Hello,

We make palletizing equipment and sell it through system integrators. Several of them want a floor-standing palletizing robot with a gripper for long bakery trays. We expect to build 1,000 a year.

The robot must carry 180 kg at 3,195 mm from its main axis. Loads always stay level. Stacks stand all round it, with centres up to 2.6 m away. The underside of a tray lies anywhere from 150 mm to 2 m above the floor. With full load at full reach, a quarter turn should take no more than 2 s, and each tray should land within 1 mm of the last.

Trays measure 1,680 × 290 mm, are up to 50 mm high and weigh 10 kg. Their bases are perforated. Nothing may drop if power or air fails.

Halls run at 5 to 45 °C and are hosed down, so we need IP65. The complete machine may weigh 1,750 kg and cover 1,350 mm square of floor. Fitters handle the robot with forks up to 140 × 60 mm.

Customers also own other tools. These fit an ISO 9409-1 pattern with a 125 mm circle, an 80 mm pilot and a 10 mm pin, but with twelve M12 screws. Our cabinet supplies 400 V through a size 16B motor plug, 24 V and data through an M23 plug, and air at 6 bar through a 6 mm hose.

We have machining, gear cutting, sheet metal, welding, moulding and paint shops. Outside suppliers cover forging, extrusion, every usual kind of casting, heat treatment, hydraulics, electronics, drives and rubber.

Please send us a design.

Regards,
Product management

---

## What the stacks ask of the arm

The load moment about the main axis, A1, is 180 × 9.81 × 3.195 = 5.6 kN m. The links add about 7 kN m, estimated.

I set the shoulder 350 mm out and 675 mm up, with links of 1,350 and 1,220 mm and a wrist 280 mm out. The upper arm stops 5° above level. Reach is then 350 + 1,350 cos 5° + 1,220 + 280 = 3,195 mm.

Standing on the floor, this arm would reach the 2 m layer only 2.4 m out. A 690 mm pedestal raises that to 2.9 m, and the 150 mm layer is also reached at 2.9 m.

## Keeping the load level

| Option | Result |
|---|---|
| Six axes, with a forearm roll | A drive that level loads never use. Each kilogram at the wrist costs the shoulder about 25 N m |
| Levelling rods along both links | Level without control, but rods and pivots need the flank that carries cables and counterbalance |
| Five axes, with a motor at the wrist | Chosen. About 30 kg of motor and reducer at the wrist joint, some 750 N m at the shoulder |

The axes are A1 (turn), A2 (shoulder), A3 (elbow), A5 (levelling) and A6 (tool turn).

## Holding up the shoulder

With the arm forward, the load gives 180 × 9.81 × 2.845 = 5.0 kN m at A2, and the links about 6 more. The joint is rated at 6.2 kN m, so it needs help.

A coil spring giving 26 to 37 kN over 224 mm would store about 14 kJ. At 2 J/cm³ that is 55 kg of wire. I use a pulling oil cylinder with two nitrogen accumulators, estimated at 40 kg.

- Its annulus, between a 60 mm bore and a 32 mm rod, is 2,023 mm². At 185 bar it pulls 37 kN on a 199 mm lever, or 7.4 kN m.
- At full reach, that leaves about 4 kN m with full load, and about 1 the other way when empty. With the forearm folded back and no load it is about 4.1 at 20 °C. At 45 °C the warmer gas adds 7.4 × 25 / 293 = 0.6, which makes 4.7 of the joint's rated 6.2. A filling that gives 231 bar would balance the loaded arm better, but this pose would then take 6.8, so gas and oil are filled to a fifth less.
- At 50 °C I expect 217 bar and 44 kN. A bursting disc opens at 265 bar, where hoop stress at the barrel's bore is 26.5 × (75² + 60²) / (75² − 60²) = 121 MPa, and S355 yields at 355.

## Five drives

Three motors give 36 N m at stall and two give 11. Cycloidal reducers carry each joint on their own pair of angular-contact bearings. I prefer them to planetary gearboxes because one arcminute is already 0.93 mm at full reach.

| Axis | Needed | Motor stall × ratio | Joint rated / peak |
|---|---|---|---|
| A1 | 7.5 kN m for 2 rad/s² | 36 × 214 = 7.7 kN m | 3.1 / 7.8 kN m |
| A2 | 4.7 kN m, holding, empty with the forearm folded, at 45 °C | 36 × 224 = 8.1 kN m | 6.2 / 17 kN m |
| A3 | 2.6 load + 1.7 links | 36 × 211 = 7.6 kN m | 4.9 / 12 kN m |
| A5 | 0.5 load + 0.2 wrist | 11 × 128 = 1.4 kN m | 1.1 / 3.3 kN m |
| A6 | 0.12 kN m for the tray gripper at 10 rad/s² | 11 × 88 = 0.97 kN m | 0.49 / 1.2 kN m |

The suppliers must confirm the bearings' tilting ratings; A1 sees about 13 kN m at rest. The upper arm's waist, 260 × 146 mm with 14 mm walls, sees roughly 9 MPa, so stiffness matters there more than strength.

## More than a full turn

A fixed stop has width and would leave a dead sector. On A1 a lug therefore pushes a sliding stop along a track, which allows ±185°. In a crash, a steel tube folds at an estimated 160 kN over 40 mm. That absorbs 6.4 kJ. At 4,500 rpm the motor would turn A1 at 126°/s, but ½ × 3,750 × 2.2² = 9.1 kJ is more than the tube takes. Its inverter therefore holds A1 to 90°/s, which gives ½ × 3,750 × 1.57² = 4.6 kJ. The stop depends on that limit, so it must be safety-rated. Tube, sliding stop and lug must be proved by crush tests.

A2, A3 and A5 have PA6 crush blocks 2° past their software limits, which need crush tests too. A6 has software limits only.

Cables looped outside A1 would wrap round it. They rise instead through an 84 mm guard tube in a hollow reducer, with the motor set aside on a spur stage. A conduit then passes through the upper arm and along the forearm. Air crosses A6 through a rotary union, so turning the tool doesn't twist the hose.

## Picking up a perforated tray

Suction fails on perforated bases. Two folded jaws reach 31 mm under the tray's ends, and they clear it by 9 mm when open. Air opens them and springs of at least 420 N close them. A 10 kg tray at 3 g pushes with 294 N, and the jaw and its slide, about 3 kg, add 90. The height between lips and rails is 60 mm.

## Materials and processes

| Pieces | Material | Process and what it asks |
|---|---|---|
| Base, stop ring, turntable, upper arm | Ductile iron | Sand cast, then milled; 2° draft, stock on joint faces |
| Forearm, wrist housing, boxes | A356 | Sand cast, then milled; core supports, plugged holes in the forearm |
| Tool flange, balancer pins | 42CrMo4 | Turned from tempered bar |
| Spur wheels; pinions | 42CrMo4; 16MnCr5 | Turned and hobbed; pinions case-hardened |
| Balancer eye, barrel, head | S355 | Welded, bores finished afterwards |
| Gland and piston | Ductile iron | Turned; seal grooves within the tool's reach |
| Pedestal | S235 | Sawn or cut, welded, top faced last |
| Gripper frame | 6061-T6 | Sawn or cut, welded |
| Lids and elbow cover | 5052-H32 | Laser cut |
| Brackets and jaws | S235 | Laser cut, folded where needed |
| Crush blocks; gaskets | PA6; foam | Sawn; die cut |

Sand casting suits 1,000 sets a year of large, cored links. Iron goes where stiffness counts and weight lies near the main axis. Aluminium goes beyond the elbow, where weight costs torque. The base casting has two fork tunnels, 155 × 70 mm with 7 mm corners.

Motors, reducers, accumulators, seals, bearings, air cylinders and connectors are bought.

## Building and servicing it

1. Weld, face and pin the pedestal.
2. Join turntable, A1 reducer, stop ring and base, then bolt them down.
3. Fit the upper arm with two reducers, the forearm with one, and the wrist, built on the bench.
4. Pin on the counterbalance.
5. Fit boxes and gripper, lay the cables, close the lids.

Each motor comes off with four screws. Its brake goes with it, so on A2, A3 and A5 a crane or props must first hold the links. For A2 the counterbalance's oil must then be let off too, or its pull throws the empty arm up. Slack lets the junction lid come 140 mm off its box. Draining A6 means removing two tool screws first.

## Check against the request

| Target | Verdict |
|---|---|
| 180 kg | A2 to A6 suffice by calculation. A1 starts with 7.5 kN m, under its peak of 7.8 but over its rated 3.1, so its reducer's life must be worked out from the buyer's cycle. Bearings and castings to be tested |
| 3,195 mm reach | Met, 3,195 mm |
| Loads level | Met, with the forearm anywhere from 45° up to 125° down |
| Layers at 150 mm and 2 m, 2.6 m out | Reach met, 2.9 m at both. The end plates stop 6 mm above a tray's underside, as plates that hung 27 mm below it would hit what it lies on. Picking is to be tested: the 4 mm lips need a gap under each tray's ends, which the buyer must tell us |
| Stacks all round | Met, ±185° |
| Quarter turn in 2 s | 1.57 / 1.57 + 1.57 / 2 = 1.8 s at 90°/s, from estimated inertia; to be tested |
| Trays of 1,680 × 290 × 50 mm | To be tested: 5 mm is free at each side but only 1 mm at each end, where a sharp lower edge would ride 2 mm up the jaw's bend |
| Trays within 1 mm | Missed: a tray lies loose and can slide 5 mm to either side. Sprung pads must press it against one side and against a fixed pad on one jaw, and the jaws must stand further out, so that its edges stay off their bends. The pads' force and travel and the jaws' new place have to be worked out and tried with real trays. The arm itself, without encoders at its outputs, is to be tested |
| Nothing drops | Spring-closed jaws and brakes; to be tested |
| 5 to 45 °C | By calculation, A2 holds 4.7 of its rated 6.2 kN m at 45 °C, when empty with the forearm folded. The rest is to be tested |
| IP65 | O-rings, lip seals and gaskets; to be tested |
| 1,750 kg | Met by estimate, 1,558 kg; to be weighed |
| 1,350 mm square | Met, 1,210 mm over the feet |
| Forks of 140 × 60 mm | Met, even with square edges: (155 − 140) / 2 = 7.5 mm is free at each side, and the tunnels' corners take 7 mm of it. Corners of 25 mm would pass only forks rounded by 5 mm or more |
| Tools, plugs and air | Met: twelve M12 on a 125 mm circle, 80 mm pilot, 10 mm pin hole; 16B and M23 sockets, fitting for 6 mm hose |

There are three weak spots, and all are still open. The jaws carry a tray without clamping it, so it can slide. The turntable wall round the cable opening carries the counterbalance's pivot, at an estimated 168 MPa under 44 kN; this needs a strain test and a fatigue calculation, as the pull swings between 26 and 37 kN with every full stroke even at 20 °C. At the disc's 265 bar it is 205 MPa, and the iron yields at 320. A disc for the accumulators' full 330 bar would let it reach 256, which is too near. The crash stops, unproved until their crush tests, work once, after which tube or block is replaced and the reducers are inspected.

The model below has neither the tray's pads nor the jaws further out yet, and these hold up its release, as do the open proofs of the turntable wall and the crash stops.

design.py (build123d, millimetres) builds the pieces and their assembly, and ends with product, the parts list, where each made piece names the folder of its shop programs. Its other words: bodies: what moves as one, the first standing still; joins: how the copies of a body hold; joints: a tree, each at 0 in the pose drawn; stops: copies that meet at the end of a range; loops: pins that close a linkage; couples: gears, screws, belts and cables; followers: pushed along until they touch; order: each copy with the way it comes from, and how far; show: about six seconds of the product at work; stands: false if it is held, hung or bolted down; mounted: what a wall, door or bench holds; pushed: stays until it is moved on; slings: cloth or cord fast to two bodies; yearly: how many are made in a year; spec: the ratings, loads, sizes and flows of such a product; drives: what moves each axis; tools: tool points with their payload; harnesses: wires and cables with their ends, holds and runs, cut to length. Part 1 of 5:

FILE: design.py
"""Five-axis palletizing robot, 180 kg at 3,195 mm, on a welded pedestal and with a frame gripper for trays."""

import functools
import math
from bisect import bisect
from itertools import accumulate
from types import SimpleNamespace as Sizes

from build123d import *


# ---------------------------------------------------------------- axes and pose
# Links are drawn as seen from the side of the upper arm: X along the link, Z along its pitch axes.
SHOULDER = (350, 675)
ARM_LENGTH, FOREARM_LENGTH = 1350, 1220
WRIST_OUT, FLANGE_DROP = 280, 250
A1, A2, A3, A6 = 28, -108, 115, -28  # A5 keeps the flange level
RANGES = {"A1": (-185, 185), "A2": (-140, -5), "A3": (0, 155), "A5": (-125, 45), "A6": (-350, 350)}
ZEROED = {"A2": -90, "A3": 90, "A5": 0}  # where the gauge pins drop into their notches, with A1 and A6 at 0

DRAFT, LEAD_IN, FIT, TIGHT = 2, 1, 0.04, 0.03  # pilot bores are H7; FIT comes off every spigot, TIGHT off the N7 seat of an outer ring
BEARING_GRIP, BEARING_SLIP, LIP_GRIP = 0.02, 0.02, 0.6  # a journal m5; the G6 seat of a floating outer ring; a seal's lip under its shaft
LEAN = math.tan(math.radians(DRAFT))
PITCH = {3: 0.5, 4: 0.7, 5: 0.8, 6: 1, 8: 1.25, 10: 1.5, 12: 1.75, 16: 2, 24: 3}
TAP_DRILL = {3: 2.5, 4: 3.3, 5: 4.2, 6: 5, 8: 6.8, 10: 8.5, 12: 10.2, 16: 14, 24: 21}
CLEARANCE = {3: 3.4, 4: 4.5, 5: 5.5, 6: 6.6, 8: 9, 10: 11, 12: 13.5, 16: 17.5, 24: 26}
COUNTERBORE = {5: 10, 6: 11, 8: 15, 10: 18, 12: 20, 16: 26}
HEAD = {3: 5.5, 4: 7, 5: 8.5, 6: 10, 8: 13, 10: 16, 12: 18, 16: 24}
WASHER = {8: (8.4, 16, 1.6), 10: (10.5, 20, 2), 12: (13, 24, 2.5)}  # ISO 7089, 300 HV, under the screws of reducers, motors and tool that bear on aluminium
WASHER_BORE, SERRATED = {8: 17, 10: 22, 12: 25}, (8.4, 15, 0.8)
DOWEL, DOWEL_HOLE, DOWEL_OUT, RING_DOWEL = 10, 10.2, 10, 50  # the pilot centres a reducer, the dowel only clocks it
DRILL_POINT = 140
CORD, GROOVE_DEPTH, GROOVE_WIDTH = 3, 2.4, 4  # O-rings, squeezed by a fifth
PLUG_THREAD, PLUG_PITCH, PLUG_DEPTH, OIL_WAY = 16, 1.5, 14, 8
GAUGE_THREAD, GAUGE_DEPTH, GAUGE_WAY, NOTCH_DEPTH = 10, 12, 6, 2
CARTRIDGES = {"Short": 35, "Long": 50, "Flange": 47}  # reach of the sprung pin at rest, 1 short of the face that it feels
FINE_THREAD, FINE_PITCH = 8, 1  # drain plug of A6, and the counterbalance's breather
STUD, STUD_DEPTH = 8, 12  # studs of cable clamps and buffer block
BUFFER, SHOULDER_BUFFER = (40, 20, 30), (50, 40, 36)  # crush blocks of A3 and A5, and of A2: along the radius, along the axis, height
BUFFER_SCREW, BUFFER_FLOOR, BUFFER_THREAD = 6, 4, 14  # the sunk head stays under the crushed height
STOP_HALF, STOP_OVERRUN = 22, 2  # half a stop lug; degrees from software limit to buffer
STOCK, GATE, FIXTURE_HOLE = 3, 44, 8  # castings: on machined faces, width of a gate, holes that they are screwed down by
CLAMP_BORES = {"Trunk": 28, "Conduit": 48, "Arm": 48, "Forearm": 34, "Branch": 14, "Wrist": 11, "Union": 24}
CLAMP_NECKS = {"Trunk": 19, "Conduit": 14, "Arm": 8, "Forearm": 14, "Branch": 17, "Wrist": 15, "Union": 26}

# ---------------------------------------------------------------- drives
# IEC 60072 flanges FF215 and FF130, ISO 14 six-key splines (inner, outer, key width)
LARGE = Sizes(side=190, pilot=180, circle=215, screw=12, flange=18, length=250, cap=28, spline=(21, 25, 5), shoulder=24, shaft=60,
              end_screw=8, journal=35, bearing=(72, 17), seal=(50, 7), stator=(168, 104), wall=45, way=54, hub=40, socket_gap=56, socket_at=182)
SMALL = Sizes(side=126, pilot=110, circle=130, screw=8, flange=12, length=215, cap=22, spline=(13, 16, 3.5), shoulder=14, shaft=40,
              end_screw=6, journal=25, bearing=(52, 15), seal=(40, 7), stator=(100, 62), wall=30, way=52, hub=28, socket_gap=44, socket_at=192)
PILOT_HEIGHT, FRONT_WALL, SOCKET_D, SOCKET_OUT, ANGLED_SOCKET_OUT = 4, 5, 26, 30, 20
PINION_ROOM, END_SCREW_ROOM = 4, (24, 13)  # beyond the shaft's end; the narrow step leaves the land of the case's O-ring whole


def reducer(**sizes):
    """Two-stage cycloidal reducer. z = 0 is the carrier's face; the heights follow from the widths of its parts."""
    r = Sizes(**({"washer": 0, "oil_angles": (), "dowel": (sizes["post"][0], 270)} | sizes))
    r.discs = (r.plate + 1, r.plate + r.disc + 2)
    r.back = r.plate + 2 * r.disc + 3
    r.gears = r.back + r.hold + 1
    r.top = r.gears + r.face + 3
    r.seat = r.top - SPIGOT
    r.cranks = r.module * (r.sun + r.planet) / 2
    r.ratio = PINS * r.planet / r.sun
    r.thread = 1.5 * r.screw + 3
    return r


PINS, SPIGOT, CARRIER_PILOT, CASE_GAP = 40, 12, 5, 6
CRANK_ANGLES, POST_ANGLES = (90, 210, 330), (30, 150, 270)  # three like cranks mesh only if sun + planet divides by 3
RV1 = reducer(rim=476, rim_t=30, body=380, case_screws=(20, 16, 436), case_thread=26, carrier=320, race=(356, 22), pin=(168, 12), throw=2.6,
              plate=50, disc=22, hold=30, face=14, module=2, sun=60, planet=51, shift=0, cam=44, journal=30, post=(114, 52), bore=92,
              screw=16, circle=270, screw_angles=[a for a in range(10, 360, 20) if a not in (90, 270)], oil_angles=(90,))
RV2 = reducer(rim=395, rim_t=28, body=340, case_screws=(24, 12, 370), case_thread=22, carrier=290, race=(322, 22), pin=(150, 12), throw=2.4,
              plate=50, disc=22, hold=30, face=14, module=2.5, sun=10, planet=56, shift=0.5, cam=50, journal=32, post=(92, 54), bore=48,
              screw=16, circle=258, screw_angles=[a for a in range(10, 360, 20) if a not in (90, 270)], oil_angles=(90, 270))
RV3 = reducer(rim=316, rim_t=24, body=276, case_screws=(24, 10, 297), case_thread=19, carrier=240, race=(264, 20), pin=(124, 10), throw=2,
              plate=44, disc=20, hold=26, face=14, module=2, sun=11, planet=58, shift=0.4, cam=44, journal=28, post=(76, 46), bore=48,
              screw=12, circle=215, screw_angles=[a for a in range(0, 360, 15) if a % 90 != 45], washer=WASHER[12][2])
RV5 = reducer(rim=238, rim_t=16, body=200, case_screws=(16, 8, 220), case_thread=22, carrier=168, race=(188, 14), pin=(88, 7), throw=1.4,
              plate=32, disc=14, hold=18, face=10, module=1.5, sun=15, planet=48, shift=0.3, cam=30, journal=20, post=(54, 32), bore=34,
              screw=10, circle=150, screw_angles=list(range(0, 360, 30)), washer=WASHER[10][2])
RV6 = reducer(rim=222, rim_t=16, body=182, case_screws=(8, 8, 204), case_thread=22, carrier=150, race=(170, 12), pin=(81, 6), throw=1.2,
              plate=30, disc=11, hold=16, face=8, module=1.25, sun=63, planet=33, shift=0, cam=22, journal=14, post=(58, 22), bore=62,
              screw=8, circle=125, screw_angles=[a for a in range(45, 360, 30) if a != 195], oil_angles=(195,), dowel=(62.5, 15))
# Spur stages ahead of the two hollow reducers; centre gears on bearings 6822 and 6814 (bore, outside, width)
SPUR1 = Sizes(module=2.5, pinion=18, wheel=110, face=20, toward=165, bearing=(110, 140, 16), bore=100, collar=(160, 12), screws=(8, 8, 138), seal=(115, 10))
SPUR6 = Sizes(module=1.5, pinion=29, wheel=116, face=14, toward=90, bearing=(70, 90, 10), bore=65, collar=(104, 8), screws=(6, 5, 90), seal=(76, 7))
BACKLASH = 0.05  # modules, off each gear
GUARD_COLLAR, GUARD_MOUTH = 4, 1
SPRING_ROOM, WAVE_SPRING = 2, (0.5, 4, 6, 3.5)  # over the upper bearing's outer ring; strip, its width, waves, free height

# ---------------------------------------------------------------- pedestal
PEDESTAL_SIDE, PEDESTAL_HEIGHT, TOP_PLATE, TOP_HOLE = 1050, 690, 28, 300
RAW_PLATE, PLATE_ISLAND = 30, 440  # faced after welding, but for an island under the base's hollow
PLATE_HOLES = [(x, y) for x in (-170, 170) for y in (-170, 170)]  # for the milling fixture
LEG, LEG_WALL, LEG_RADIUS = 150, 6, 12
RAIL, RAIL_WALL, RAIL_RADIUS, LOW_RAIL_AT = (100, 150), 5, 10, 180
FOOT_SIDE, FOOT_AT, FOOT_PLATE, ANCHOR_HOLE = 250, 480, 20, 22
ANCHORS = [(-70, 85), (85, -70)]  # outside rails and top plate, open to a hammer drill
LEG_INSET = 8

# ---------------------------------------------------------------- base
BASE_QUARTER = [(368, 165, 40), (415, 220, 30), (415, 292, 40), (292, 415, 40)]
BASE_FLANGE, BOLT_SEAT, BOLT_SPOT, BOLT_CIRCLE, BOLT_SPREAD = 32, 30, 50, 920, 10
BASE_PINS, BASE_PIN, BASE_PIN_SHANK, PIN_FLAT = [(322, 322), (-322, -322)], 20, 16, 7
BASE_HOLES = [(-x, y) for x, y in BASE_PINS]  # for the milling fixture
BODY_FOOT, BODY_TOP, BODY_HEIGHT = [(335, 165, 60), (185, 405, 25)], [(250, 135, 60), (105, 378, 25)], 175
HOLLOW_FOOT, HOLLOW_TOP, HOLLOW_HEIGHT = [(333, 165, 45), (189, 394, 15)], [(242, 132, 45), (104, 365, 15)], 160
FORK_Y, FORK_Z, FORK_SLOT, FORK_WALL = 277, 123, (155, 70, 7), 13
NICHE_X, NICHE_HALF, NICHE_FLOOR = 190, 100, 95
NECK_D, NECK_ROOM, DECK, A1_FACE, DECK_HOLE = 392, 336, 182, 222, 88
POST_BACK, POST_FRONT, POST_HALF, POST_TOP, POST_STEP, POST_TOE = -378, -272, 200, 262, 228, -250
TRACK_X, TRACK_WIDTH, TRACK_END, TRACK_FLOOR = -314, 50, 168, 196
KEEL, NOSE_WIDTH, NOSE_REACH = (70, 22), 40, 54
CRUSH_TUBE, CRUSH_AT, CRUSH_SEAT, CRUSH_SOCKET = (30, 5, 75), 44, 30.2, 6
TRACK_COVER, TRACK_SCREWS = (-362, -299, 186, 6), [(-351, y) for y in (-135, -45, 45, 135)]
BASE_CLAMP, BASE_CLAMP_SEAT, BASE_EARTHS = (-200, 0), 130, [(-40, 80), (-40, -80)]
REAR_FACE, REAR_STEP, BONDING_AT, EARTH_THREAD = -366, 36, (-170, 100), 14  # the rear wall is milled above this step, for the boxes and the bonding stud
ZERO_RADIUS, ZERO_POST_D, ZERO_SEAT = 257, 16, 100
RING_FOOT, SCALLOP_TOP, SCALLOP_WIDTH, SHORT_SCALLOP = 232, 288, 32, 9
RING_LUG, RING_LUG_TOP = [(184, 148), (226, 122, 80), (248, 68, 200), (254, 32, 8), (295, 27, 6)], 268
RING_PILOT, RING_PLAY = 12, 0.2  # stop ring and wrist ring slide over the reducer's case
RING_HOLES = [(0, -216), (0, 216)]  # for the milling fixture

# ---------------------------------------------------------------- boxes and board
BOX, BOX_RADIUS, BOX_WALL, BOX_FLOOR = (146, 240, 110), 14, 6, 8
BOX_AT, BOX_HOLE, BOX_HOLE_D = (76, 162), (0, -52), 70
GROMMET_SEAT, GROMMET_BORES = 60, {"Motor": 25, "Signal": 13}
BOX_SCREWS, BOX_THREAD = [(x, y) for x in (-42, 42) for y in (-92, 50)], 14
LID_SCREWS, LID_BOSS = [(x, y) for x in (-62, 62) for y in (-109, 109)], 16
LID = 5
GASKET, REBATE = 3, (4, 2)  # closed-cell EPDM foam, squeezed by a third when the lid lies on the rim and the box on the base
FLOOR_GROOVE, FLOOR_GROOVE_WIDTH, FLOOR_GASKET_WIDTH = (-56, 56, -106, 64, 12), 10, 9  # its centre line runs round the cable hole and the four screws
BOX_EARTH, EARTH_BOSS = (-46, -14), 22
EARTH_BAR, EARTH_WAYS, EARTH_PITCH = (100, 8, 9), 9, 8
BOARD, BOARD_AT, BOARD_SEAT, BOARD_HOLE, HEADER_PITCH = (104, 96, 1.6), (0, 50), 20, 4.3, 16
BOARD_SCREWS = [(x, y) for x in (-45, 45) for y in (-41, 41)]
MOTOR_SOCKET, MOTOR_SOCKET_AT, MOTOR_SOCKET_SCREWS = (35, 86), (0, 42), [(x, y) for x in (-16, 16) for y in (-51.5, 51.5)]  # size 16B: 103 x 32
DATA_SOCKET, DATA_SOCKET_AT, DATA_SOCKET_SCREWS = 20, (0, -70), [(x, y) for x in (-9.9, 9.9) for y in (-9.9, 9.9)]  # M23 flange 26 square: M3 on 19.8
MOTOR_FLANGE, DATA_FLANGE = 4, 3
AIR_INLET_AT, AIR_INLET_D, EARTH_AT = (44, 70), 12, (-44, 70)

# ---------------------------------------------------------------- turntable
FOOT_D, FOOT_TOP, TUB_FLOOR, TUB_WALL, A1_MOTOR_SEAT, A1_PAD = 476, 396, 424, 16, 440, 248
GEAR_ROOM, PIVOT_CORE = 364, 42
# height, front, back, far side, near side, fullness (near, far)
HULL = [(316, -120, 130, -190, 200, (2, 2)), (384, -226, 226, -228, 228, (2, 2)), (410, -310, 278, -236, 228, (2.2, 2.3)), (442, -375, 328, -238, 198, (2.8, 2.6)),
        (484, -425, 385, -238, 160, (4, 2.7)), (540, -455, 445, -234, 152, (5, 2.7)), (600, -465, 482, -228, 150, (5, 2.6)),
        (680, -465, 490, -222, 150, (5, 2.6)), (900, -465, 490, -214, 150, (5, 2.6))]
RIM = [(520, 840), (238, 840), (45, 700, 220), (-230, 664, 400), (-540, 684)]
CHEEK_D, CHEEK_ROOM, CHEEK_NEAR, CHEEK_FAR, CHEEK_PAD = 470, 420, 160, -70, 356
CHEEK_RIBS, RIB = 8, 14
CHEEK_FLAT, FAR_WALL_TOP = 906, 748  # it rests on the flat when its foot is milled
A2_STOP_RADIUS, A2_BUFFER_Z = 262, 142
# The ledge under the shoulder that the arm's buffer meets, drawn about A2 with X along the arm laid forward
LEDGE = [(-41, -190), (-62, -190), (-78, -228, 50), (-170, -232, 10), (-170, -268, 10), (-41, -268, 10)]
CHEEK_HOLES = (4, FIXTURE_HOLE, 380)  # for the milling fixture
PIVOT, PIVOT_BOSS, PIVOT_FACE, PIVOT_SEAT = (-435, 600), 140, 200, (50, 60)
PIVOT_FLANGE, PIVOT_SCREWS, PIVOT_FLOAT = (112, 20), (6, 10, 86), 0.5
PIVOT_BED = [(-380, 104), (-40, 136)]  # inner face of the near wall, which thickens toward the pivot, round the cable opening
A1_SCREW_BOSS = (30, 414, -80, -130)  # under the tub, round the A1 motor's outermost screw: diameter, height, root and end
REAR_LUG, REAR_LUG_TOP, FOOT_PAD, FOOT_PAD_TOP = (-478, -424, 630, 692), 125, (105, 175, 368, 392), 220
LIFTING_HOLE, LIFTING_THREAD, LIFTING_SPOT = (102, 757), 12, 26
CABLE_EXIT, CABLE_EXIT_SIZE = (-305, 545), (124, 88)
TUB_CLAMP, TUB_CLAMP_SEAT = (-165, 600), 122
EXIT_CLAMP, EXIT_SHELF = (-290, -102), (28, 477, 499)  # holds the conduit's end inside the opening; width, underside and top of its shelf
FAR_CLAMP, FAR_CLAMP_SEAT = (-30, 650), -200
SIDE_BRACKET_AT, SIDE_BRACKET, SIDE_SCREWS, SIDE_HOLE = (-70, 398, 246), (70, 48, 132, 8), [(-16, -26), (16, -26)], 116
A1_FILL, TUB_HOLES = (40, 112), [(-296, -60), (-296, 110), (295, -190), (350, 105)]  # for fixture screws; the first two also drain the tub

# ---------------------------------------------------------------- upper arm
ARM_FACE, ARM_PARTING, ARM_WALL = 170, 212, 14
# along, front, back, inner face, outer face, inner radius, outer radius
ARM = [(-70, -194, 250, 177, 345, 16, 26), (-8, -197, 258, 177, 345, 16, 26), (75, -192, 226, 177, 344, 16, 26),
       (150, -182, 190, 177, 343, 16, 28), (260, -168, 170, 177, 340, 18, 30), (430, -150, 150, 177, 336, 20, 32),
       (670, -133, 133, 177, 329, 20, 32), (860, -130, 130, 177, 323, 20, 32), (1055, -135, 135, 177, 315, 20, 30),
       (1230, -151, 151, 177, 304, 18, 28), (1350, -158, 158, 177, 293, 16, 26)]
ARM_LEAN = 5
SHOULDER_D, SHOULDER_TOP = 408, 214
ARM_LUG, ARM_BUFFER_AT = [(-12, -186), (-12, -262, 4), (50, -242, 120), (135, -176)], (-231, 193)
BACK_LUG, BACK_LUG_ROOT, BACK_LUG_BED = (27, 120), 184, 205  # half its width and length of its gusset; the wall is thicker behind it
ARCH = [(-8, 320), (-8, 204), (-36, 158), (42, 62, 160), (48, -90, 260), (8, -240)]
ROD_PIN, EAR_D, EAR_SLOT, EAR_GAP, EAR_TOP, SLOT_END = (-8, 204), 122, (222, 308), (245.9, 284.1), 348, 105
SLOT_RADIUS = 36  # at the end of the rod's slot
EAR_BOSS = (72, 50)  # faced cones that touch only the bearing's inner ring
PIN_D, PIN_HEAD, PIN_FOOT, PIN_SCREWS = 40, (72, 8), 222, (4, 6, 56)
FLUTE = (215, 1000, 44, 13)  # from, to, half width, depth
NAME_PADS, NAME_PAD = (155, 1045), (44, 140)
ARM_BOSSES, ARM_BOSS = [(x, y) for x in (400, 550) for y in (-78, 78)], (32, 342)
ARM_HOLES = [(215, -120), (215, 120), (1120, -95), (1120, 95)]  # for the milling fixture
ELBOW_D, ELBOW_TOP, RECESS_D, RECESS_FLOOR, NOTCH = 326, 298, 232, 222, (172, 62)
COVER_D, COVER_T, COVER_SCREWS, COVER_OVAL = 216, 3, (4, 5, 190), (35, 77, -46, 46, 21)
A3_OIL, A3_OIL_SEAT = [(92, 0), (-92, 0)], 214  # filler and drain
A3_STOP_RADIUS, A3_BUFFER_Z = 184, 154
# Strips that carry the conduit's clamps into the arm from its two openings: place of the screws, place of the clamp
HOLDERS, HOLDER_T, HOLDER_WIDTH, HOLDER_SPREAD = {"Shoulder": (28, 310), "Elbow": (1212, 1040)}, 6, 40, 40
ARM_EARTH = (10, 76)

# ---------------------------------------------------------------- forearm
FOREARM_PARTING, FOREARM_WALL, FOREARM_CROWN = 100, 11, 8
FOREARM = [(0, -165, 165, -41, 122, 30, 9), (120, -158, 158, -41, 122, 30, 9), (250, -135, 138, -37, 125, 30, 12),
           (400, -110, 126, -25, 131, 30, 16), (600, -92, 120, 0, 137, 28, 20), (800, -82, 114, 28, 143, 26, 22),
           (950, -80, 110, 52, 149, 22, 22), (1060, -88, 112, 72, 153, 16, 22), (1140, -114, 125, 86, 155, 8, 22),
           (1220, -133, 133, 91, 156, 5, 22)]
FOREARM_ROOM, TIP_GROOVE = (70, 1125), (66, 123)
BARREL_D, BARREL_NEAR, BARREL_FAR, BARREL_ROOM, WELL_D = 342, 126, -45, 298, 300
TIP_D, TIP_FACE, TIP_NEAR, TIP_HOLE = 278, 85, 160, (108, 36)
A5_OIL, A5_OIL_SEAT = [(88, 36), (22, -92)], 138
# The long core stands on two prints in the drag, and two in the cope hold it down; one of these holes lies under the bracket, one under the conduit
CORE_HOLES, CORE_HOLE_D = [((300, 10), -41), ((820, 16), 22)], 60
COPE_HOLES, COPE_HOLE_D, COPE_SPOT, CORE_PLUG_GRIP = [((280, 65), 136), ((975, 22), 147)], 35, 45, 0.16
A5_STOP_RADIUS, A5_BUFFER_Z, A5_LUG_AT, A5_LUG_HALF = 152, 50, 150, 32  # the lug behind the tip, between the wrist's buffers
FOREARM_HOLES = [(230, -105), (420, 85), (1010, 72), (1010, -45)]  # for the milling fixture
FOREARM_CLAMPS = [((525, 24), 142), ((800, 14), 148), ((1050, 26), 160)]
FOREARM_BOSSES, FOREARM_BOSS, BLOCK_AT, BLOCK = [((580, 72), 140), ((1045, 68), 156)], 24, (286, -2), (34, 25)
BACK_CLAMP, BACK_CLAMP_SEAT = (370, 70), -36
BRACKET_PAD, BRACKET_SEAT = [(232, 104, 14), (286, -62, 14), (368, 104, 14)], 136
BRACKET_AT, BRACKET, BRACKET_SCREWS, BRACKET_HOLE = (280, 124), (50, 100, 120, 8), [(0, -30), (0, -88)], 100

# ---------------------------------------------------------------- wrist
WRIST_DISC, WRIST_NEAR, WRIST_ROOM, WRIST_PAD = 250, 55, 212, 218
WRIST_BEAM = [(-95, -60), (-20, -168, 70), (200, -168), (200, -92), (136, -78, 24), (116, -20)]
BEAM_NEAR = 53
BEAM_RIB = (100, 176, -108, -64, 60)  # along its top on the far side, sweeping into the drum: from, to, underside, depth there, radius
DRUM_D, DRUM_TOP, MOTOR_PAD = 260, -94, (136, 178, -166)
DRUM_STEP, CLAMP_SPOT = -80, 22  # behind this step the top stays as cast, under the buffer's lug
WRIST_LUG = [(-62, 0), (24, 0, 4), (24, 18, 20), (-90, 102, 10), (-122, 54)]  # from the buffer's seat
WRIST_RING_D, WRIST_RING_FOOT, WRIST_RING_GRIP = 256, -236, 28
CLAMPING_GAP = 0.5  # between ring and housing, so that the screws load only the reducer's flange
A6_GAUGE_AT, A6_FILL, A6_LEVEL_Y = -227, (78, 0), -133
WRIST_BRACKET_AT, WRIST_BRACKET_TURN, WRIST_BRACKET = (-85, -172), 62, (36, 8, (80, 106))
WRIST_CLAMP = (-102, 40)
# Rotary union on the axis of A6: its rotor stands on a pipe in the gripper's hub, and a clamp on the drum holds its housing
UNION_BRACKET, UNION_SCREWS, UNION_HOLE, UNION_TURN = (30, 64, 54, 8), [(0, -30), (0, -51)], 41, 25
UNION_NUT, UNION_HOUSING, UNION_INLET, UNION_INLET_TURN = 16, 46, (26, 38), -105
PIPE_THREAD, PIPE_PITCH, PIPE_GRIP, PIPE_LENGTH, AIR_WAY = 13.16, 1.337, 10, 180, 6  # ISO 7-1 R 1/4
DRUM_HOLES, DRUM_SINK = (4, FIXTURE_HOLE, 238), (16, 10)  # for the milling fixture, whose screw heads lie under the top face
FLANGE_D, FLANGE_T, TOOL_SCREWS, TOOL_PILOT, TOOL_PIN, WRIST_BORE = 160, 22, (12, 12, 125), (80, 8), (15, 10), 58
DRAIN_SEAT = 9  # the drain plug of A6 is sunk in the flange

# ---------------------------------------------------------------- counterbalance; X runs from its rear pivot to the rod pin
BALANCER_Z = 265
ROLLER = (40, 68, 38)  # cylindrical roller bearing SL04 5008
EYE_D, EYE_WIDTH, EYE_NECK = 120, 84, 68
BARREL, BORE, WELD_SOCKET, HEAD_SOCKET, BREATHER_AT = 75, 60, 4, 14, 16
HEAD_AT, HEAD_LENGTH, HEAD_SIDE, HEAD_ARM, HEAD_REACH, GALLERY_AT = 370, 60, 96, 52, 132, 24
ACCUMULATOR, ACCUMULATOR_Y, PORT = (124, 168), 105, 18
GLAND_SPIGOT, GLAND_FLANGE, GLAND_NOSE, GLAND_SCREWS = 26, 16, (50, 10), (6, 8, 78)
ROD_D, ROD_LENGTH, ROD_THREAD = 32, 360, (24, 2, 30)
ROD_FLATS, ROD_NECK, PISTON_FLATS = (27, 14), 31, (36, 16)  # across, length; the rod's lie on a neck that passes the seals, outside the bellows
PISTON_LENGTH, SKIRT_LENGTH, PISTON_NECK = 65, 45, 42  # off the robot, the neck stops on the gland while the seals are still in the barrel
ROD_EYE_D, ROD_EYE_NECK, ROD_NUT_DEPTH, PIN_CAP = 92, 78, 33, (50, 5)
GLAND_GROOVE, RUNNING_GAP = -16, 0.2
# Grooves for guide strip of 1.5, and to ISO 7425 (slipper seals), ISO 5597 (U-rings) and ISO 6195 (wiper): root diameter, width, where they start
PISTON_SEALS = {"Piston guide ring": (57, 5.6, (3, 36.4)), "Piston U-ring": (50, 8, (13,)), "Piston slipper seal": (49, 4.2, (26,))}
GLAND_SEALS = {"Rod guide ring": (35, 9.7, (-23,)), "Rod slipper seal": (42.7, 4.2, (-9,)), "Rod U-ring": (40, 6.3, (4,)), "Wiper": (40, 5, (18,))}
BELLOWS, FOLDS, BELLOWS_WALL, CUFF, CLIP = (44, 80), 10, 1, 9, (0.6, 7)  # its folds open from 44 to 320 overall
BELLOWS_VENT, BELLOWS_VENTS = 5, (67, (-120, -60))  # under the first fold, facing the gland: their circle and angles
GAUGE_Y, GAUGE_PORT, PORT_DEPTH, GALLERY, HEAD_BORE = 72, 12, 12, 10, 62

# ---------------------------------------------------------------- gripper
HUB_PLATE, HUB_SPIGOT, HUB_DRAINS, DOWEL_DEPTH = (260, 320, 20), 5, (4, 10, 44), 15
HUB_FIXTURE = [(x, y) for x in (-105, 105) for y in (-90, 90)]  # for the milling fixture
TUBE, TUBE_WALL, TUBE_RADIUS, TRUSS_Y = 40, 3, 1, 130
TOP_RAIL, LONG_RAIL, LONG_RAIL_HEIGHT, TRUSS_GAP = 620, 1560, 80, 90
BRACE_ANGLE, STRUTS = 14, (-280, -100, 100, 280)
END_PLATE_T, END_PLATE = 5, [(-20, -42, 6), (98, -54, 15), (148, -22, 20), (174, 72, 20), (82, 165, 15), (-20, 150, 6)]
END_SLOT, END_SLOTS, END_HOLE = (11, 26, 5), [(134, 72), (134, 15), (110, -18)], (8, 135)
SHELF, SHELF_T = (120, 300), 8
AIR_CYLINDER, AIR_STROKE, AIR_SCREWS = (90, 120, 54), 40, [(x, y) for x in (-25, 25) for y in (-27, 27)]
AIR_BORE, AIR_ROD, AIR_GUIDES = 40, 16, (-43, 43)
JAW, JAW_T, JAW_SCREWS = (280, 206, 36), 4, (-35, 35)
TEE_AT, TEE_PORTS, TIE_MOUNT, FITTING_LENGTH = (0, 100), (38, 51, 64), (20, 6), 18

LEVEL = Plane((0, 0, 0), x_dir=(1, 0, 0), z_dir=(0, 1, 0))  # in a link: Z up, Y away from the upper arm's side
CENTRE = [(0, 0)]
CUT = Mode.SUBTRACT


# ================================================================ features
def polar(radius, angle, about=(0, 0)):
    return about[0] + radius * math.cos(math.radians(angle)), about[1] + radius * math.sin(math.radians(angle))


def ring(screws, about=(0, 0), start=0.5):
    """Places of (count, thread, circle); the first stands start pitches from X."""
    count, _, circle = screws
    return [polar(circle / 2, (k + start) * 360 / count, about) for k in range(count)]


def carrier_holes(r, about=(0, 0)):
    return [polar(r.circle / 2, a, about) for a in r.screw_angles]


def oil_holes(r, about=(0, 0)):
    return [polar(r.circle / 2, a, about) for a in r.oil_angles]


def carrier_dowel(r, about=(0, 0)):
    return [polar(*r.dowel, about)]


def case_dowel(r, about=(0, 0)):
    return [polar(r.case_screws[2] / 2, 0, about)]


def carrier_ring(r):
    """Bore of the O-ring in the carrier's face."""
    return max(r.bore + 12, 60)


def collar_recess(r):
    """Room for a guard tube's collar, which that O-ring seals on."""
    return carrier_ring(r) + 15


def motor_holes(m, about=(0, 0)):
    return ring((4, m.screw, m.circle), about)


def motor_thread(m):
    return 2 * m.screw + run_out(m.screw)


def gauge_hole(r, angle, about=(0, 0)):
    return polar((r.race[0] + r.body) / 4, angle, about)


def motor_offset(s):
    return polar(s.module * (s.pinion + s.wheel) / 2, s.toward)


def mirrored(quarter):
    half = quarter + [(-x, y, r) for x, y, r in reversed(quarter)]
    return half + [(-x, -y, r) for x, y, r in half]


def oblong(x0, x1, y0, y1, radius=0):
    return [(x0, y0, radius), (x1, y0, radius), (x1, y1, radius), (x0, y1, radius)]


def rounded(corners):
    """For each corner (x, y, radius) of a closed outline: where its arc starts, its middle, its end and its centre."""
    arcs = []
    for before, corner, after in zip([corners[-1], *corners], corners, [*corners[1:], corners[0]]):
        at, radius = Vector(*corner[:2]), sum(corner[2:])
        back, on = (Vector(*before[:2]) - at).normalized(), (Vector(*after[:2]) - at).normalized()
        if not radius:
            arcs.append((at, None, at, None))
            continue
        half, inward = math.acos(back.dot(on)) / 2, (back + on).normalized()
        centre = at + inward * (radius / math.sin(half))
        arcs.append((at + back * (radius / math.tan(half)), centre - inward * radius, at + on * (radius / math.tan(half)), centre))
    return arcs


def outline(corners):
    """A face of straight sides and rounded corners, looking up."""
    if sum(a[0] * b[1] - a[1] * b[0] for a, b in zip(corners, [*corners[1:], corners[0]])) < 0:
        corners = corners[::-1]
    arcs, sides = rounded(corners), []
    for (start, middle, end, _), following in zip(arcs, [*arcs[1:], arcs[0]]):
        if middle is not None:
            sides.append(Edge.make_three_point_arc(start, middle, end))
        if (following[0] - end).length > 1e-6:
            sides.append(Edge.make_line(end, following[0]))
    return Face(Wire(sides))


def prism(corners, z0, z1, on=Plane.XY, mode=Mode.ADD):
    extrude(on.offset(z0) * outline(corners), abs(z1 - z0), dir=on.z_dir * math.copysign(1, z1 - z0), mode=mode)


def inset(corners, by):
    """The outline moved inward."""
    turn = math.copysign(1, sum(a[0] * b[1] - a[1] * b[0] for a, b in zip(corners, [*corners[1:], corners[0]])))
    moved = []
    for before, corner, after in zip([corners[-1], *corners], corners, [*corners[1:], corners[0]]):
        at, radius = Vector(*corner[:2]), sum(corner[2:])
        a, b = (at - Vector(*before[:2])).normalized(), (Vector(*after[:2]) - at).normalized()
        at += Vector(-a.Y - b.Y, a.X + b.X) * (turn * by / (1 + a.dot(b)))
        moved.append((at.X, at.Y, radius and max(radius - by * turn * math.copysign(1, a.cross(b).Z), 1)))
    return moved


def frustum(low, z0, high, z1, on=Plane.XY, mode=Mode.ADD):
    loft([on.offset(z0) * outline(low), on.offset(z1) * outline(high)], ruled=True, mode=mode)


def pad(corners, z0, z1, on=Plane.XY, mode=Mode.ADD):
    """A cast pad or pocket that narrows by the draft from z0 to z1."""
    frustum(corners, z0, inset(corners, abs(z1 - z0) * LEAN), z1, on, mode)


def turned(profile, at=CENTRE, on=Plane.XY, mode=Mode.ADD):
    """Revolves the outline (radius, z, corner radius) about each place."""
    solid = Solid.revolve(Plane.XZ * outline(profile), 360, Axis.Z)
    add([on * Pos(*place) * solid for place in at], mode=mode)


def disc(d, z0, z1, at=CENTRE, on=Plane.XY, mode=Mode.ADD):
    turned(oblong(0, d / 2, z0, z1), at, on, mode)


def sleeve(inside, outside, z0, z1, at=CENTRE, on=Plane.XY, mode=Mode.ADD):
    turned(oblong(inside / 2, outside / 2, z0, z1), at, on, mode)


def boss(d, z0, z1, at=CENTRE, on=Plane.XY, mode=Mode.ADD, edge=0):
    """A round cast boss or pocket that narrows by the draft from z0 to z1."""
    turned([(0, z0), (d / 2, z0), (d / 2 - abs(z1 - z0) * LEAN, z1, edge), (0, z1)], at, on, mode)


def bore(d, z0, z1, at=CENTRE, on=Plane.XY):
    disc(d, z0, z1, at, on, CUT)


def seat(d, mouth, floor, at=CENTRE, on=Plane.XY):
    """A bore with a lead-in at its mouth."""
    way = math.copysign(LEAD_IN, floor - mouth)
    turned([(0, mouth), (d / 2 + LEAD_IN, mouth), (d / 2, mouth + way), (d / 2, floor), (0, floor)], at, on, CUT)


def point_of(d):
    return d / 2 / math.tan(math.radians(DRILL_POINT / 2))


def drilled(d, mouth, depth, at=CENTRE, on=Plane.XY):
    """A blind hole; depth is signed."""
    turned([(0, mouth), (d / 2, mouth), (d / 2, mouth + depth), (0, mouth + depth + math.copysign(point_of(d), depth))], at, on, CUT)


def tap_drill(thread, pitch=None):
    return round(thread - pitch, 1) if pitch else TAP_DRILL[thread]


def run_out(thread, pitch=None):
    return 2 * (pitch or PITCH[thread])


def tapped(thread, mouth, depth, at=CENTRE, on=Plane.XY, pitch=None):
    """A blind thread of that signed depth, with the tap drill's hole beyond it."""
    way, core = math.copysign(1, depth), tap_drill(thread, pitch)
    end = mouth + depth + way * run_out(thread, pitch)
    turned([(0, mouth), (thread / 2, mouth), (thread / 2, mouth + depth), (core / 2, mouth + depth), (core / 2, end), (0, end + way * point_of(core))], at, on, CUT)


def counterbored(thread, mouth, head, end, at=CENTRE, on=Plane.XY, washer=False):
    wide, narrow = (WASHER_BORE if washer else COUNTERBORE)[thread] / 2, CLEARANCE[thread] / 2
    turned([(0, mouth), (wide, mouth), (wide, head), (narrow, head), (narrow, end), (0, end)], at, on, CUT)


def zeroing_notch(on, start, end):
    """A 90 degree vee along the plane's Z, in a face that looks along its Y."""
    prism([(0, -NOTCH_DEPTH), (NOTCH_DEPTH + 1, 1), (-NOTCH_DEPTH - 1, 1)], start, end, on, CUT)


def even(rows, count, span=None):
    """Rows at even steps along their first column, on curves that never overshoot the given ones."""
    rates = [[(v - u) / (b[0] - a[0]) for u, v in zip(a, b)] for a, b in zip(rows, rows[1:])]
    slopes = [rates[0], *([2 * p * q / (p + q) if p * q > 0 else 0 for p, q in zip(a, b)] for a, b in zip(rates, rates[1:])), rates[-1]]
    first, last = span or (rows[0][0], rows[-1][0])
    out = []
    for i in range(count):
        x = first + (last - first) * i / max(count - 1, 1)
        k = min(bisect([row[0] for row in rows], x), len(rows) - 1) - 1
        h = rows[k + 1][0] - rows[k][0]
        t = (x - rows[k][0]) / h
        out.append([(1 + 2 * t) * (1 - t) ** 2 * a + t * (1 - t) ** 2 * h * p + t * t * (3 - 2 * t) * b + t * t * (t - 1) * h * q
                    for a, b, p, q in zip(rows[k], rows[k + 1], slopes[k], slopes[k + 1])])
    return out


def row_at(rows, x):
    return even(rows, 1, (x, x))[0]


def limb(rows, parting, lean, crown=0, wall=0, span=None):
    """A link lofted along X. Its sides lean in from the parting; with wall, the room inside it."""
    sections = []
    for x, y0, y1, z0, z1, low, high in even(rows, 22, span):
        y0, y1, z0, z1 = y0 + wall, y1 - wall, z0 + wall, z1 - wall
        low, high = max(low - wall, 5), max(high - wall, 5)
        under, over = (parting - z0) * LEAN, (z1 - parting) * math.tan(math.radians(lean))
        ridge = [((y0 + y1) / 2, z1 + 1, 300)] if crown else []
        top = [(y1 - over, z1 - crown, high), *ridge, (y0 + over, z1 - crown, high)]
        top = top if wall else [(y1, parting), *top, (y0, parting)]
        sections.append(Plane.YZ.offset(x) * outline([*top, (y0 + under, z0, low), (y1 - under, z0, low)]).outer_wire())
    return Solid.make_loft(sections)


def hull_section(height, front, back, far, near, n_near, n_far):
    """The turntable's outline at one height: two half superellipses that lean in from the parting."""
    middle, half, sides = -(front + back) / 2, (back - front) / 2, []
    for wide, power in ((near, n_near), (far, n_far)):
        lean = 0.07 * abs(wide)
        turns = [k * math.pi / 400 for k in range(401)]
        rise = [abs(math.sin(t)) ** (2 / power) if 0 < k < 400 else 0 for k, t in enumerate(turns)]
        fine = [Vector(middle + (half - lean * r) * math.copysign(abs(math.cos(t)) ** (2 / power), math.cos(t)), height, wide * r) for t, r in zip(turns, rise)]
        run = [0, *accumulate((b - a).length for a, b in zip(fine, fine[1:]))]
        spots = [(bisect(run, s := run[-1] * k / 18) - 1, s) for k in range(1, 18)]
        points = [fine[0], *(fine[i] + (fine[i + 1] - fine[i]) * ((s - run[i]) / (run[i + 1] - run[i])) for i, s in spots), fine[-1]]
        ways = [Vector(-lean, 0, way * wide).normalized() * (run[-1] / 18) for way in (1, -1)]
        sides.append(Edge.make_spline(points, ways, parameters=list(range(19)), scale=False))
    return Wire(sides)


def hull(wall=0):
    """The turntable's tub, lofted upward; with wall, the room inside it."""
    rows = [(*row[:5], *row[5]) for row in HULL]
    rows = even(rows, 24, (TUB_FLOOR, rows[-1][0]) if wall else None)
    sections = []
    for before, row, after in zip([rows[0], *rows], rows, [*rows[1:], rows[-1]]):
        thick = [wall * math.hypot(1, (after[i] - before[i]) / (after[0] - before[0])) * (1 if i % 2 else -1) for i in range(1, 5)]
        sections.append(hull_section(row[0], *(v + t for v, t in zip(row[1:5], thick)), *row[5:]))
    return Solid.make_loft(sections)


def gear_face(module, teeth, shift=0, turn=0):
    """Involute teeth of 20 degrees, the first centred on the angle turn."""
    pressure = math.radians(20)
    pitch = module * teeth / 2
    base, root, tip = pitch * math.cos(pressure), pitch + module * (shift - 1.25), pitch + module * (shift + 1)
    thick = (math.pi / 2 + 2 * shift * math.tan(pressure) - BACKLASH) / teeth + math.tan(pressure) - pressure
    first = max(base, root)
    radii = [first + (tip - first) * f for f in (0, 0.4, 1)]
    halves = [math.degrees(thick - math.tan(a) + a) for a in (math.acos(base / r) for r in radii)]
    sides = []
    for k in range(teeth):
        at = turn + 360 * k / teeth
        up, down = ([polar(r, at + way * h) for r, h in zip(radii, halves)] for way in (-1, 1))
        sides += [Edge.make_three_point_arc(*up), Edge.make_line(up[2], down[2]), Edge.make_three_point_arc(*down[::-1])]
        gap = [polar(root, at + halves[0]), polar(root, at + 360 / teeth - halves[0])]
        gap = [down[0], *gap, polar(first, at + 360 / teeth - halves[0])] if first > root else gap
        sides += [Edge.make_line(a, b) for a, b in zip(gap, gap[1:])]
    return Face(Wire(sides))


def gear(module, teeth, z0, z1, shift=0, turn=0):
    extrude(Plane.XY.offset(z0) * gear_face(module, teeth, shift, turn), z1 - z0, dir=(0, 0, 1))


def meshing(teeth, toward, other):
    """The turn that puts a gear in mesh with an unturned one lying toward that angle."""
    return (toward + (other * (toward + 180) - 180) / teeth) % (360 / teeth)


def spline(m, play=0):
    inner, outer, key = (size - play for size in m.spline)
    flanks = [(d / 2, way * math.degrees(math.asin(key / d))) for d, way in ((inner, -1), (outer, -1), (outer, 1), (inner, 1))]
    return [polar(radius, 60 * k + angle) for k in range(6) for radius, angle in flanks]


def stop_plane(angle, about=(0, 0)):
    return Plane((*about, 0), x_dir=(*polar(1, angle), 0), z_dir=(0, 0, 1))


def buffer_seat(angle, side, radius, flank, z, parting, about=(0, 0)):
    """The drafted flank of a buffer's lug; Z points out of it."""
    frame, slope = stop_plane(angle, about), math.radians(DRAFT)
    at = frame.from_local_coords((radius, side * (flank + (z - parting) * math.tan(slope)), z))
    return Plane(at, x_dir=frame.x_dir, z_dir=frame.y_dir * (-side * math.cos(slope)) + Vector(0, 0, math.sin(slope)))


def buffer_threads(*seats):
    for flank in seats:
        tapped(BUFFER_SCREW, 0.5, -BUFFER_THREAD - 0.5, on=flank)


# ---------------------------------------------------------------- places that follow from the sizes
ELBOW, TIP = (ARM_LENGTH, 0), (FOREARM_LENGTH, 0)
BASE_BOLTS = [polar(BOLT_CIRCLE / 2, q + a) for q in range(45, 360, 90) for a in (-BOLT_SPREAD, BOLT_SPREAD)]
REAR = Plane((REAR_FACE, 0, 0), x_dir=(0, -1, 0), z_dir=(-1, 0, 0))
BOX_PLACES = [(-BOX_AT[0], BOX_AT[1]), BOX_AT]  # junction box, converter box
REAR_SCREWS = [(u + x, v + y) for u, v in BOX_PLACES for x, y in BOX_SCREWS]
REAR_HOLES = [(u + BOX_HOLE[0], v + BOX_HOLE[1]) for u, v in BOX_PLACES]
FOOT_FACE = A1_FACE + RV1.seat
RING_TOP = FOOT_FACE - RV1.rim_t
A2_FACE, A3_FACE, A5_FACE, A6_FACE = ARM_FACE - RV2.seat, ARM_FACE - RV3.seat, TIP_FACE - RV5.seat, FLANGE_T - FLANGE_DROP
DRUM = Plane((WRIST_OUT, 0, 0), x_dir=LEVEL.x_dir, z_dir=LEVEL.z_dir)
SIDE_HOLES = [(SIDE_BRACKET_AT[0] + x, SIDE_BRACKET_AT[1] + y) for x, y in SIDE_SCREWS]
WRIST_RING_TOP = A6_FACE + RV6.seat - RV6.rim_t
DRUM_FOOT, WRIST_RING_SEAT = WRIST_RING_TOP + CLAMPING_GAP, WRIST_RING_TOP - WRIST_RING_GRIP
DRUM_RIDGE = DRUM_TOP + 3 * STOCK
# From the middle of a stop lug to the root of the buffer's seat, when the two touch
A2_FLANK = STOP_HALF + SHOULDER_BUFFER[2] - BACK_LUG_ROOT * LEAN
A3_FLANK = STOP_HALF + BUFFER[2] - (ARM_PARTING - 2 - FOREARM_PARTING) * LEAN
A5_FLANK = A5_LUG_HALF + BUFFER[2] - FOREARM_PARTING * LEAN
A2_FORWARD, A2_BACK = -RANGES["A2"][1] - STOP_OVERRUN, -RANGES["A2"][0] + STOP_OVERRUN
A3_STOPS = [(RANGES["A3"][0] - STOP_OVERRUN, -1), (RANGES["A3"][1] + STOP_OVERRUN, 1)]
A5_STOPS = [(A5_LUG_AT + limit + side * STOP_OVERRUN, side) for limit, side in zip(RANGES["A5"], (-1, 1))]
CHEEK_BUFFER = buffer_seat(A2_BACK, 1, A2_STOP_RADIUS, A2_FLANK, A2_BUFFER_Z, 0, SHOULDER)
ARM_BUFFER = Plane((ARM_LUG[0][0] + (SHOULDER_TOP - ARM_BUFFER_AT[1]) * LEAN, *ARM_BUFFER_AT), x_dir=(0, 1, 0), z_dir=(-1, 0, -LEAN))
A3_BUFFERS = [buffer_seat(*stop, A3_STOP_RADIUS, A3_FLANK, A3_BUFFER_Z, FOREARM_PARTING) for stop in A3_STOPS]
A5_BUFFERS = [buffer_seat(*stop, A5_STOP_RADIUS, A5_FLANK, A5_BUFFER_Z, 0) for stop in A5_STOPS]
TOOL_PIN_AT = polar(TOOL_SCREWS[2] / 2, TOOL_PIN[0])
EAR_BORE = PIN_D + BEARING_GRIP + FIT
GAUGES = {"A2": 0, "A3": 101, "A5": 105}
A2_GAUGE, A3_GAUGE, A5_GAUGE = gauge_hole(RV2, GAUGES["A2"], SHOULDER), gauge_hole(RV3, GAUGES["A3"]), gauge_hole(RV5, GAUGES["A5"])
NOTCHES = {axis: GAUGES[axis] + side * ZEROED[axis] for axis, side in (("A2", 1), ("A3", -1), ("A5", -1))}


def wheel_foot(r, s):
    """Height of the spur wheel's underside over the carrier's face."""
    return r.top + 1 + s.collar[1]


def upper_bearing(r, s):
    return wheel_foot(r, s) + s.face + 3


def tube_seal(r, s):
    return upper_bearing(r, s) + s.bearing[2] + SPRING_ROOM


def screw_grip(r, m):
    """What is left of the wall under the sunk heads of a carrier's screws."""
    return m.wall - r.screw - r.washer - 1


# ================================================================ joint faces
def case_mount(r, face, about):
    """Where a reducer's case is screwed on: a pilot bore, a ring of threads and a dowel's hole."""
    seat(r.body, face, face + SPIGOT + 2, [about])
    tapped(r.case_screws[1], face, r.case_thread, ring(r.case_screws, about))
    drilled(DOWEL_HOLE, face, DOWEL_OUT + 1, case_dowel(r, about))


def carrier_mount(r, m, face, about, gauge):
    """The wall between a carrier and its motor."""
    back = face - m.wall
    seat(r.carrier, face + CARRIER_PILOT, face, [about])
    seat(m.pilot, back, back + PILOT_HEIGHT + 1, [about])
    bore(m.way, back, face, [about])
    counterbored(r.screw, back, face - screw_grip(r, m), face, carrier_holes(r, about), washer=r.washer)
    drilled(DOWEL_HOLE, face, -DOWEL_OUT - 1, carrier_dowel(r, about))
    tapped(m.screw, back, motor_thread(m), motor_holes(m, about))
    tapped(GAUGE_THREAD, back, GAUGE_DEPTH, [gauge])
    bore(GAUGE_WAY, back, face + CARRIER_PILOT, [gauge])


def gear_housing(r, s, m, face, top, on):
    """What lies over a hollow reducer: pilot, seats of bearing and seal, and the motor's seat."""
    foot, seal, motor = face + upper_bearing(r, s), face + tube_seal(r, s), motor_offset(s)
    seat(r.body, face + r.seat, face + r.top + 2, on=on)
    tapped(r.case_screws[1], face + r.seat, r.case_thread, ring(r.case_screws), on)
    drilled(DOWEL_HOLE, face + r.seat, DOWEL_OUT + 1, case_dowel(r), on)
    seat(s.bearing[1] + BEARING_SLIP, foot, seal, on=on)
    seat(s.seal[0], seal, seal + s.seal[1], on=on)
    bore(r.bore + 4, foot, top, on=on)
    seat(m.pilot, top, top - PILOT_HEIGHT - 1, [motor], on)
    bore(m.way, top, top - m.shaft - PINION_ROOM, [motor], on)
    bore(END_SCREW_ROOM[0], top, top - m.shaft - END_SCREW_ROOM[1], [motor], on)
    tapped(m.screw, top, -motor_thread(m), motor_holes(m, motor), on)


def gate_stub(on, parting, root, face):
    """What stays of a casting's gate after milling."""
    prism([(-GATE / 2, parting), (GATE / 2, parting), (GATE / 2 - 2, parting - GATE / 2), (2 - GATE / 2, parting - GATE / 2)], root, face, on)


# ================================================================ base
TRACK = oblong(TRACK_X - TRACK_WIDTH / 2, TRACK_X + TRACK_WIDTH / 2, -TRACK_END, TRACK_END, 10)
NOSE_WAY = TRACK_END - 14


def fork_slot(side):
    wide, high, radius = FORK_SLOT
    return oblong(side * FORK_Y - wide / 2, side * FORK_Y + wide / 2, FORK_Z - high / 2, FORK_Z + high / 2, radius)

@functools.cache
def base_hollow(stock=0):
    with BuildPart() as hollow:
        frustum(mirrored(HOLLOW_FOOT), -4, mirrored(HOLLOW_TOP), HOLLOW_HEIGHT)
        for side in (-1, 1):
            inner = side * (FORK_Y - FORK_SLOT[0] / 2 - FORK_WALL - 3)
            pad(oblong(-400, 400, inner, side * 450), BODY_HEIGHT, FORK_Z - FORK_SLOT[1] / 2 - FORK_WALL, mode=CUT)
        pad(oblong(NICHE_X - 36, 450, -NICHE_HALF - 20, NICHE_HALF + 20, 20), BODY_HEIGHT, NICHE_FLOOR - 22, mode=CUT)
        boss(NECK_ROOM + 24, NICHE_FLOOR - 30, HOLLOW_HEIGHT)
        pad(oblong(REAR_FACE + 17, -200, 24 - POST_HALF, POST_HALF - 24, 15), -4, HOLLOW_HEIGHT - 4)
        boss(NECK_ROOM, HOLLOW_HEIGHT - 10, DECK + 4)
        boss(RV1.circle + 36, DECK + 6, DECK - stock, mode=CUT)
        boss(34, BODY_HEIGHT, BASE_CLAMP_SEAT - stock, [BASE_CLAMP], mode=CUT)
        boss(40, -4, 7, BASE_PINS + BASE_HOLES)
    return hollow.part


@functools.cache
def base_skin(stock=0):
    with BuildPart() as skin:
        frustum(mirrored(BODY_FOOT), BASE_FLANGE - 2, mirrored(BODY_TOP), BODY_HEIGHT)
        fillet(skin.edges().group_by(Axis.Z)[-1], 10)
        pad(oblong(NICHE_X - 30, 450, -NICHE_HALF - 4, NICHE_HALF + 4, 20), BODY_HEIGHT + 5, NICHE_FLOOR, mode=CUT)
        pad(mirrored(BASE_QUARTER), -stock, BASE_FLANGE)
        boss(NECK_D + 10, NICHE_FLOOR - 5, A1_FACE + CARRIER_PILOT + stock)
        post = oblong(POST_BACK, POST_FRONT, -POST_HALF, POST_HALF, 12)
        pad(post, 0, POST_TOP + stock)
        pad(oblong(POST_FRONT - 40, POST_TOE, 4 - POST_HALF, POST_HALF - 4, 12), 0, POST_STEP)
        pad(inset(TRACK, stock), POST_TOP + STOCK + 1, TRACK_FLOOR + stock, mode=CUT)
        pad(oblong(POST_FRONT - 30, -150, -148, 148, 12), 0, BODY_HEIGHT + 12)
        boss(30, NICHE_FLOOR - 5, ZERO_SEAT, [(ZERO_RADIUS, 0)])
    return skin.part


def make_base():
    with BuildPart() as base:
        add(base_skin())
        add(base_hollow(), mode=CUT)
        for side in (-1, 1):
            prism(fork_slot(side), -400, 400, Plane.YZ, CUT)
        prism(oblong(-POST_HALF, POST_HALF, REAR_STEP, POST_TOP + 5), 0, REAR_FACE - POST_BACK, REAR, CUT)
        bore(BOX_HOLE_D, 1, -30, REAR_HOLES, REAR)
        tapped(8, 0, -EARTH_THREAD, [BONDING_AT], REAR)
        tapped(6, 0, -BOX_THREAD, REAR_SCREWS, REAR)
        bore(CLEARANCE[24], 0, BASE_FLANGE, BASE_BOLTS)
        bore(BOLT_SPOT, BOLT_SEAT, BASE_FLANGE, BASE_BOLTS)
        bore(BASE_PIN, 0, BASE_FLANGE, BASE_PINS)
        bore(FIXTURE_HOLE, 0, BASE_FLANGE, BASE_HOLES)
        seat(RV1.carrier, A1_FACE + CARRIER_PILOT, A1_FACE)
        bore(collar_recess(RV1), A1_FACE, A1_FACE - GUARD_COLLAR)
        seat(DECK_HOLE, DECK, A1_FACE)
        bore(CLEARANCE[RV1.screw], DECK, A1_FACE, carrier_holes(RV1))
        drilled(DOWEL_HOLE, A1_FACE, -DOWEL_OUT - 1, carrier_dowel(RV1))
        tapped(PLUG_THREAD, DECK, PLUG_DEPTH, oil_holes(RV1), pitch=PLUG_PITCH)
        bore(OIL_WAY, DECK, A1_FACE, oil_holes(RV1))
        tapped(8, DECK, EARTH_THREAD, BASE_EARTHS)
        tapped(STUD, BASE_CLAMP_SEAT, STUD_DEPTH, [BASE_CLAMP])
        prism(TRACK, TRACK_FLOOR, POST_TOP, mode=CUT)
        prism(oblong(TRACK_X, POST_TOE, -NOSE_WAY, NOSE_WAY), POST_STEP, POST_TOP, mode=CUT)
        tapped(8, POST_TOP, -16, TRACK_SCREWS)
        tapped(STUD, ZERO_SEAT, -STUD_DEPTH, [(ZERO_RADIUS, 0)])
    return base.part


def stop_ring_skin(stock=0):
    with BuildPart() as skin:
        boss(FOOT_D + 6, RING_FOOT, RING_TOP + stock)
        pad(RING_LUG + [(x, -y, *r) for x, y, *r in reversed(RING_LUG)], RING_FOOT, RING_LUG_TOP)
        case, band = RV1.body / 2, RING_FOOT + RING_PILOT
        turned([(0, RING_FOOT), (case - STOCK, RING_FOOT), (case - STOCK + 0.5, band), (case + 3, band + 10), (case + 5.5, RING_TOP + 4), (0, RING_TOP + 4)], mode=CUT)
        boss(20, RING_TOP + 4, RING_TOP - 8, RING_HOLES, mode=CUT)
    return skin.part


def scallop(length):
    """Room for a case screw's head, drawn along X."""
    radius, half = RV1.case_screws[2] / 2, SCALLOP_WIDTH / 2
    return oblong(radius - half, radius + length + half, -half, half, half)


# The two screws in the root of the lug are counterbored; the next two have short scallops, which the root bridges
LUG_SCREWS = [ring(RV1.case_screws)[k] for k in (0, -1)]
SCALLOPS = [(angle, SHORT_SCALLOP if angle in (27, 333) else 54) for angle in range(27, 334, 360 // RV1.case_screws[0])]
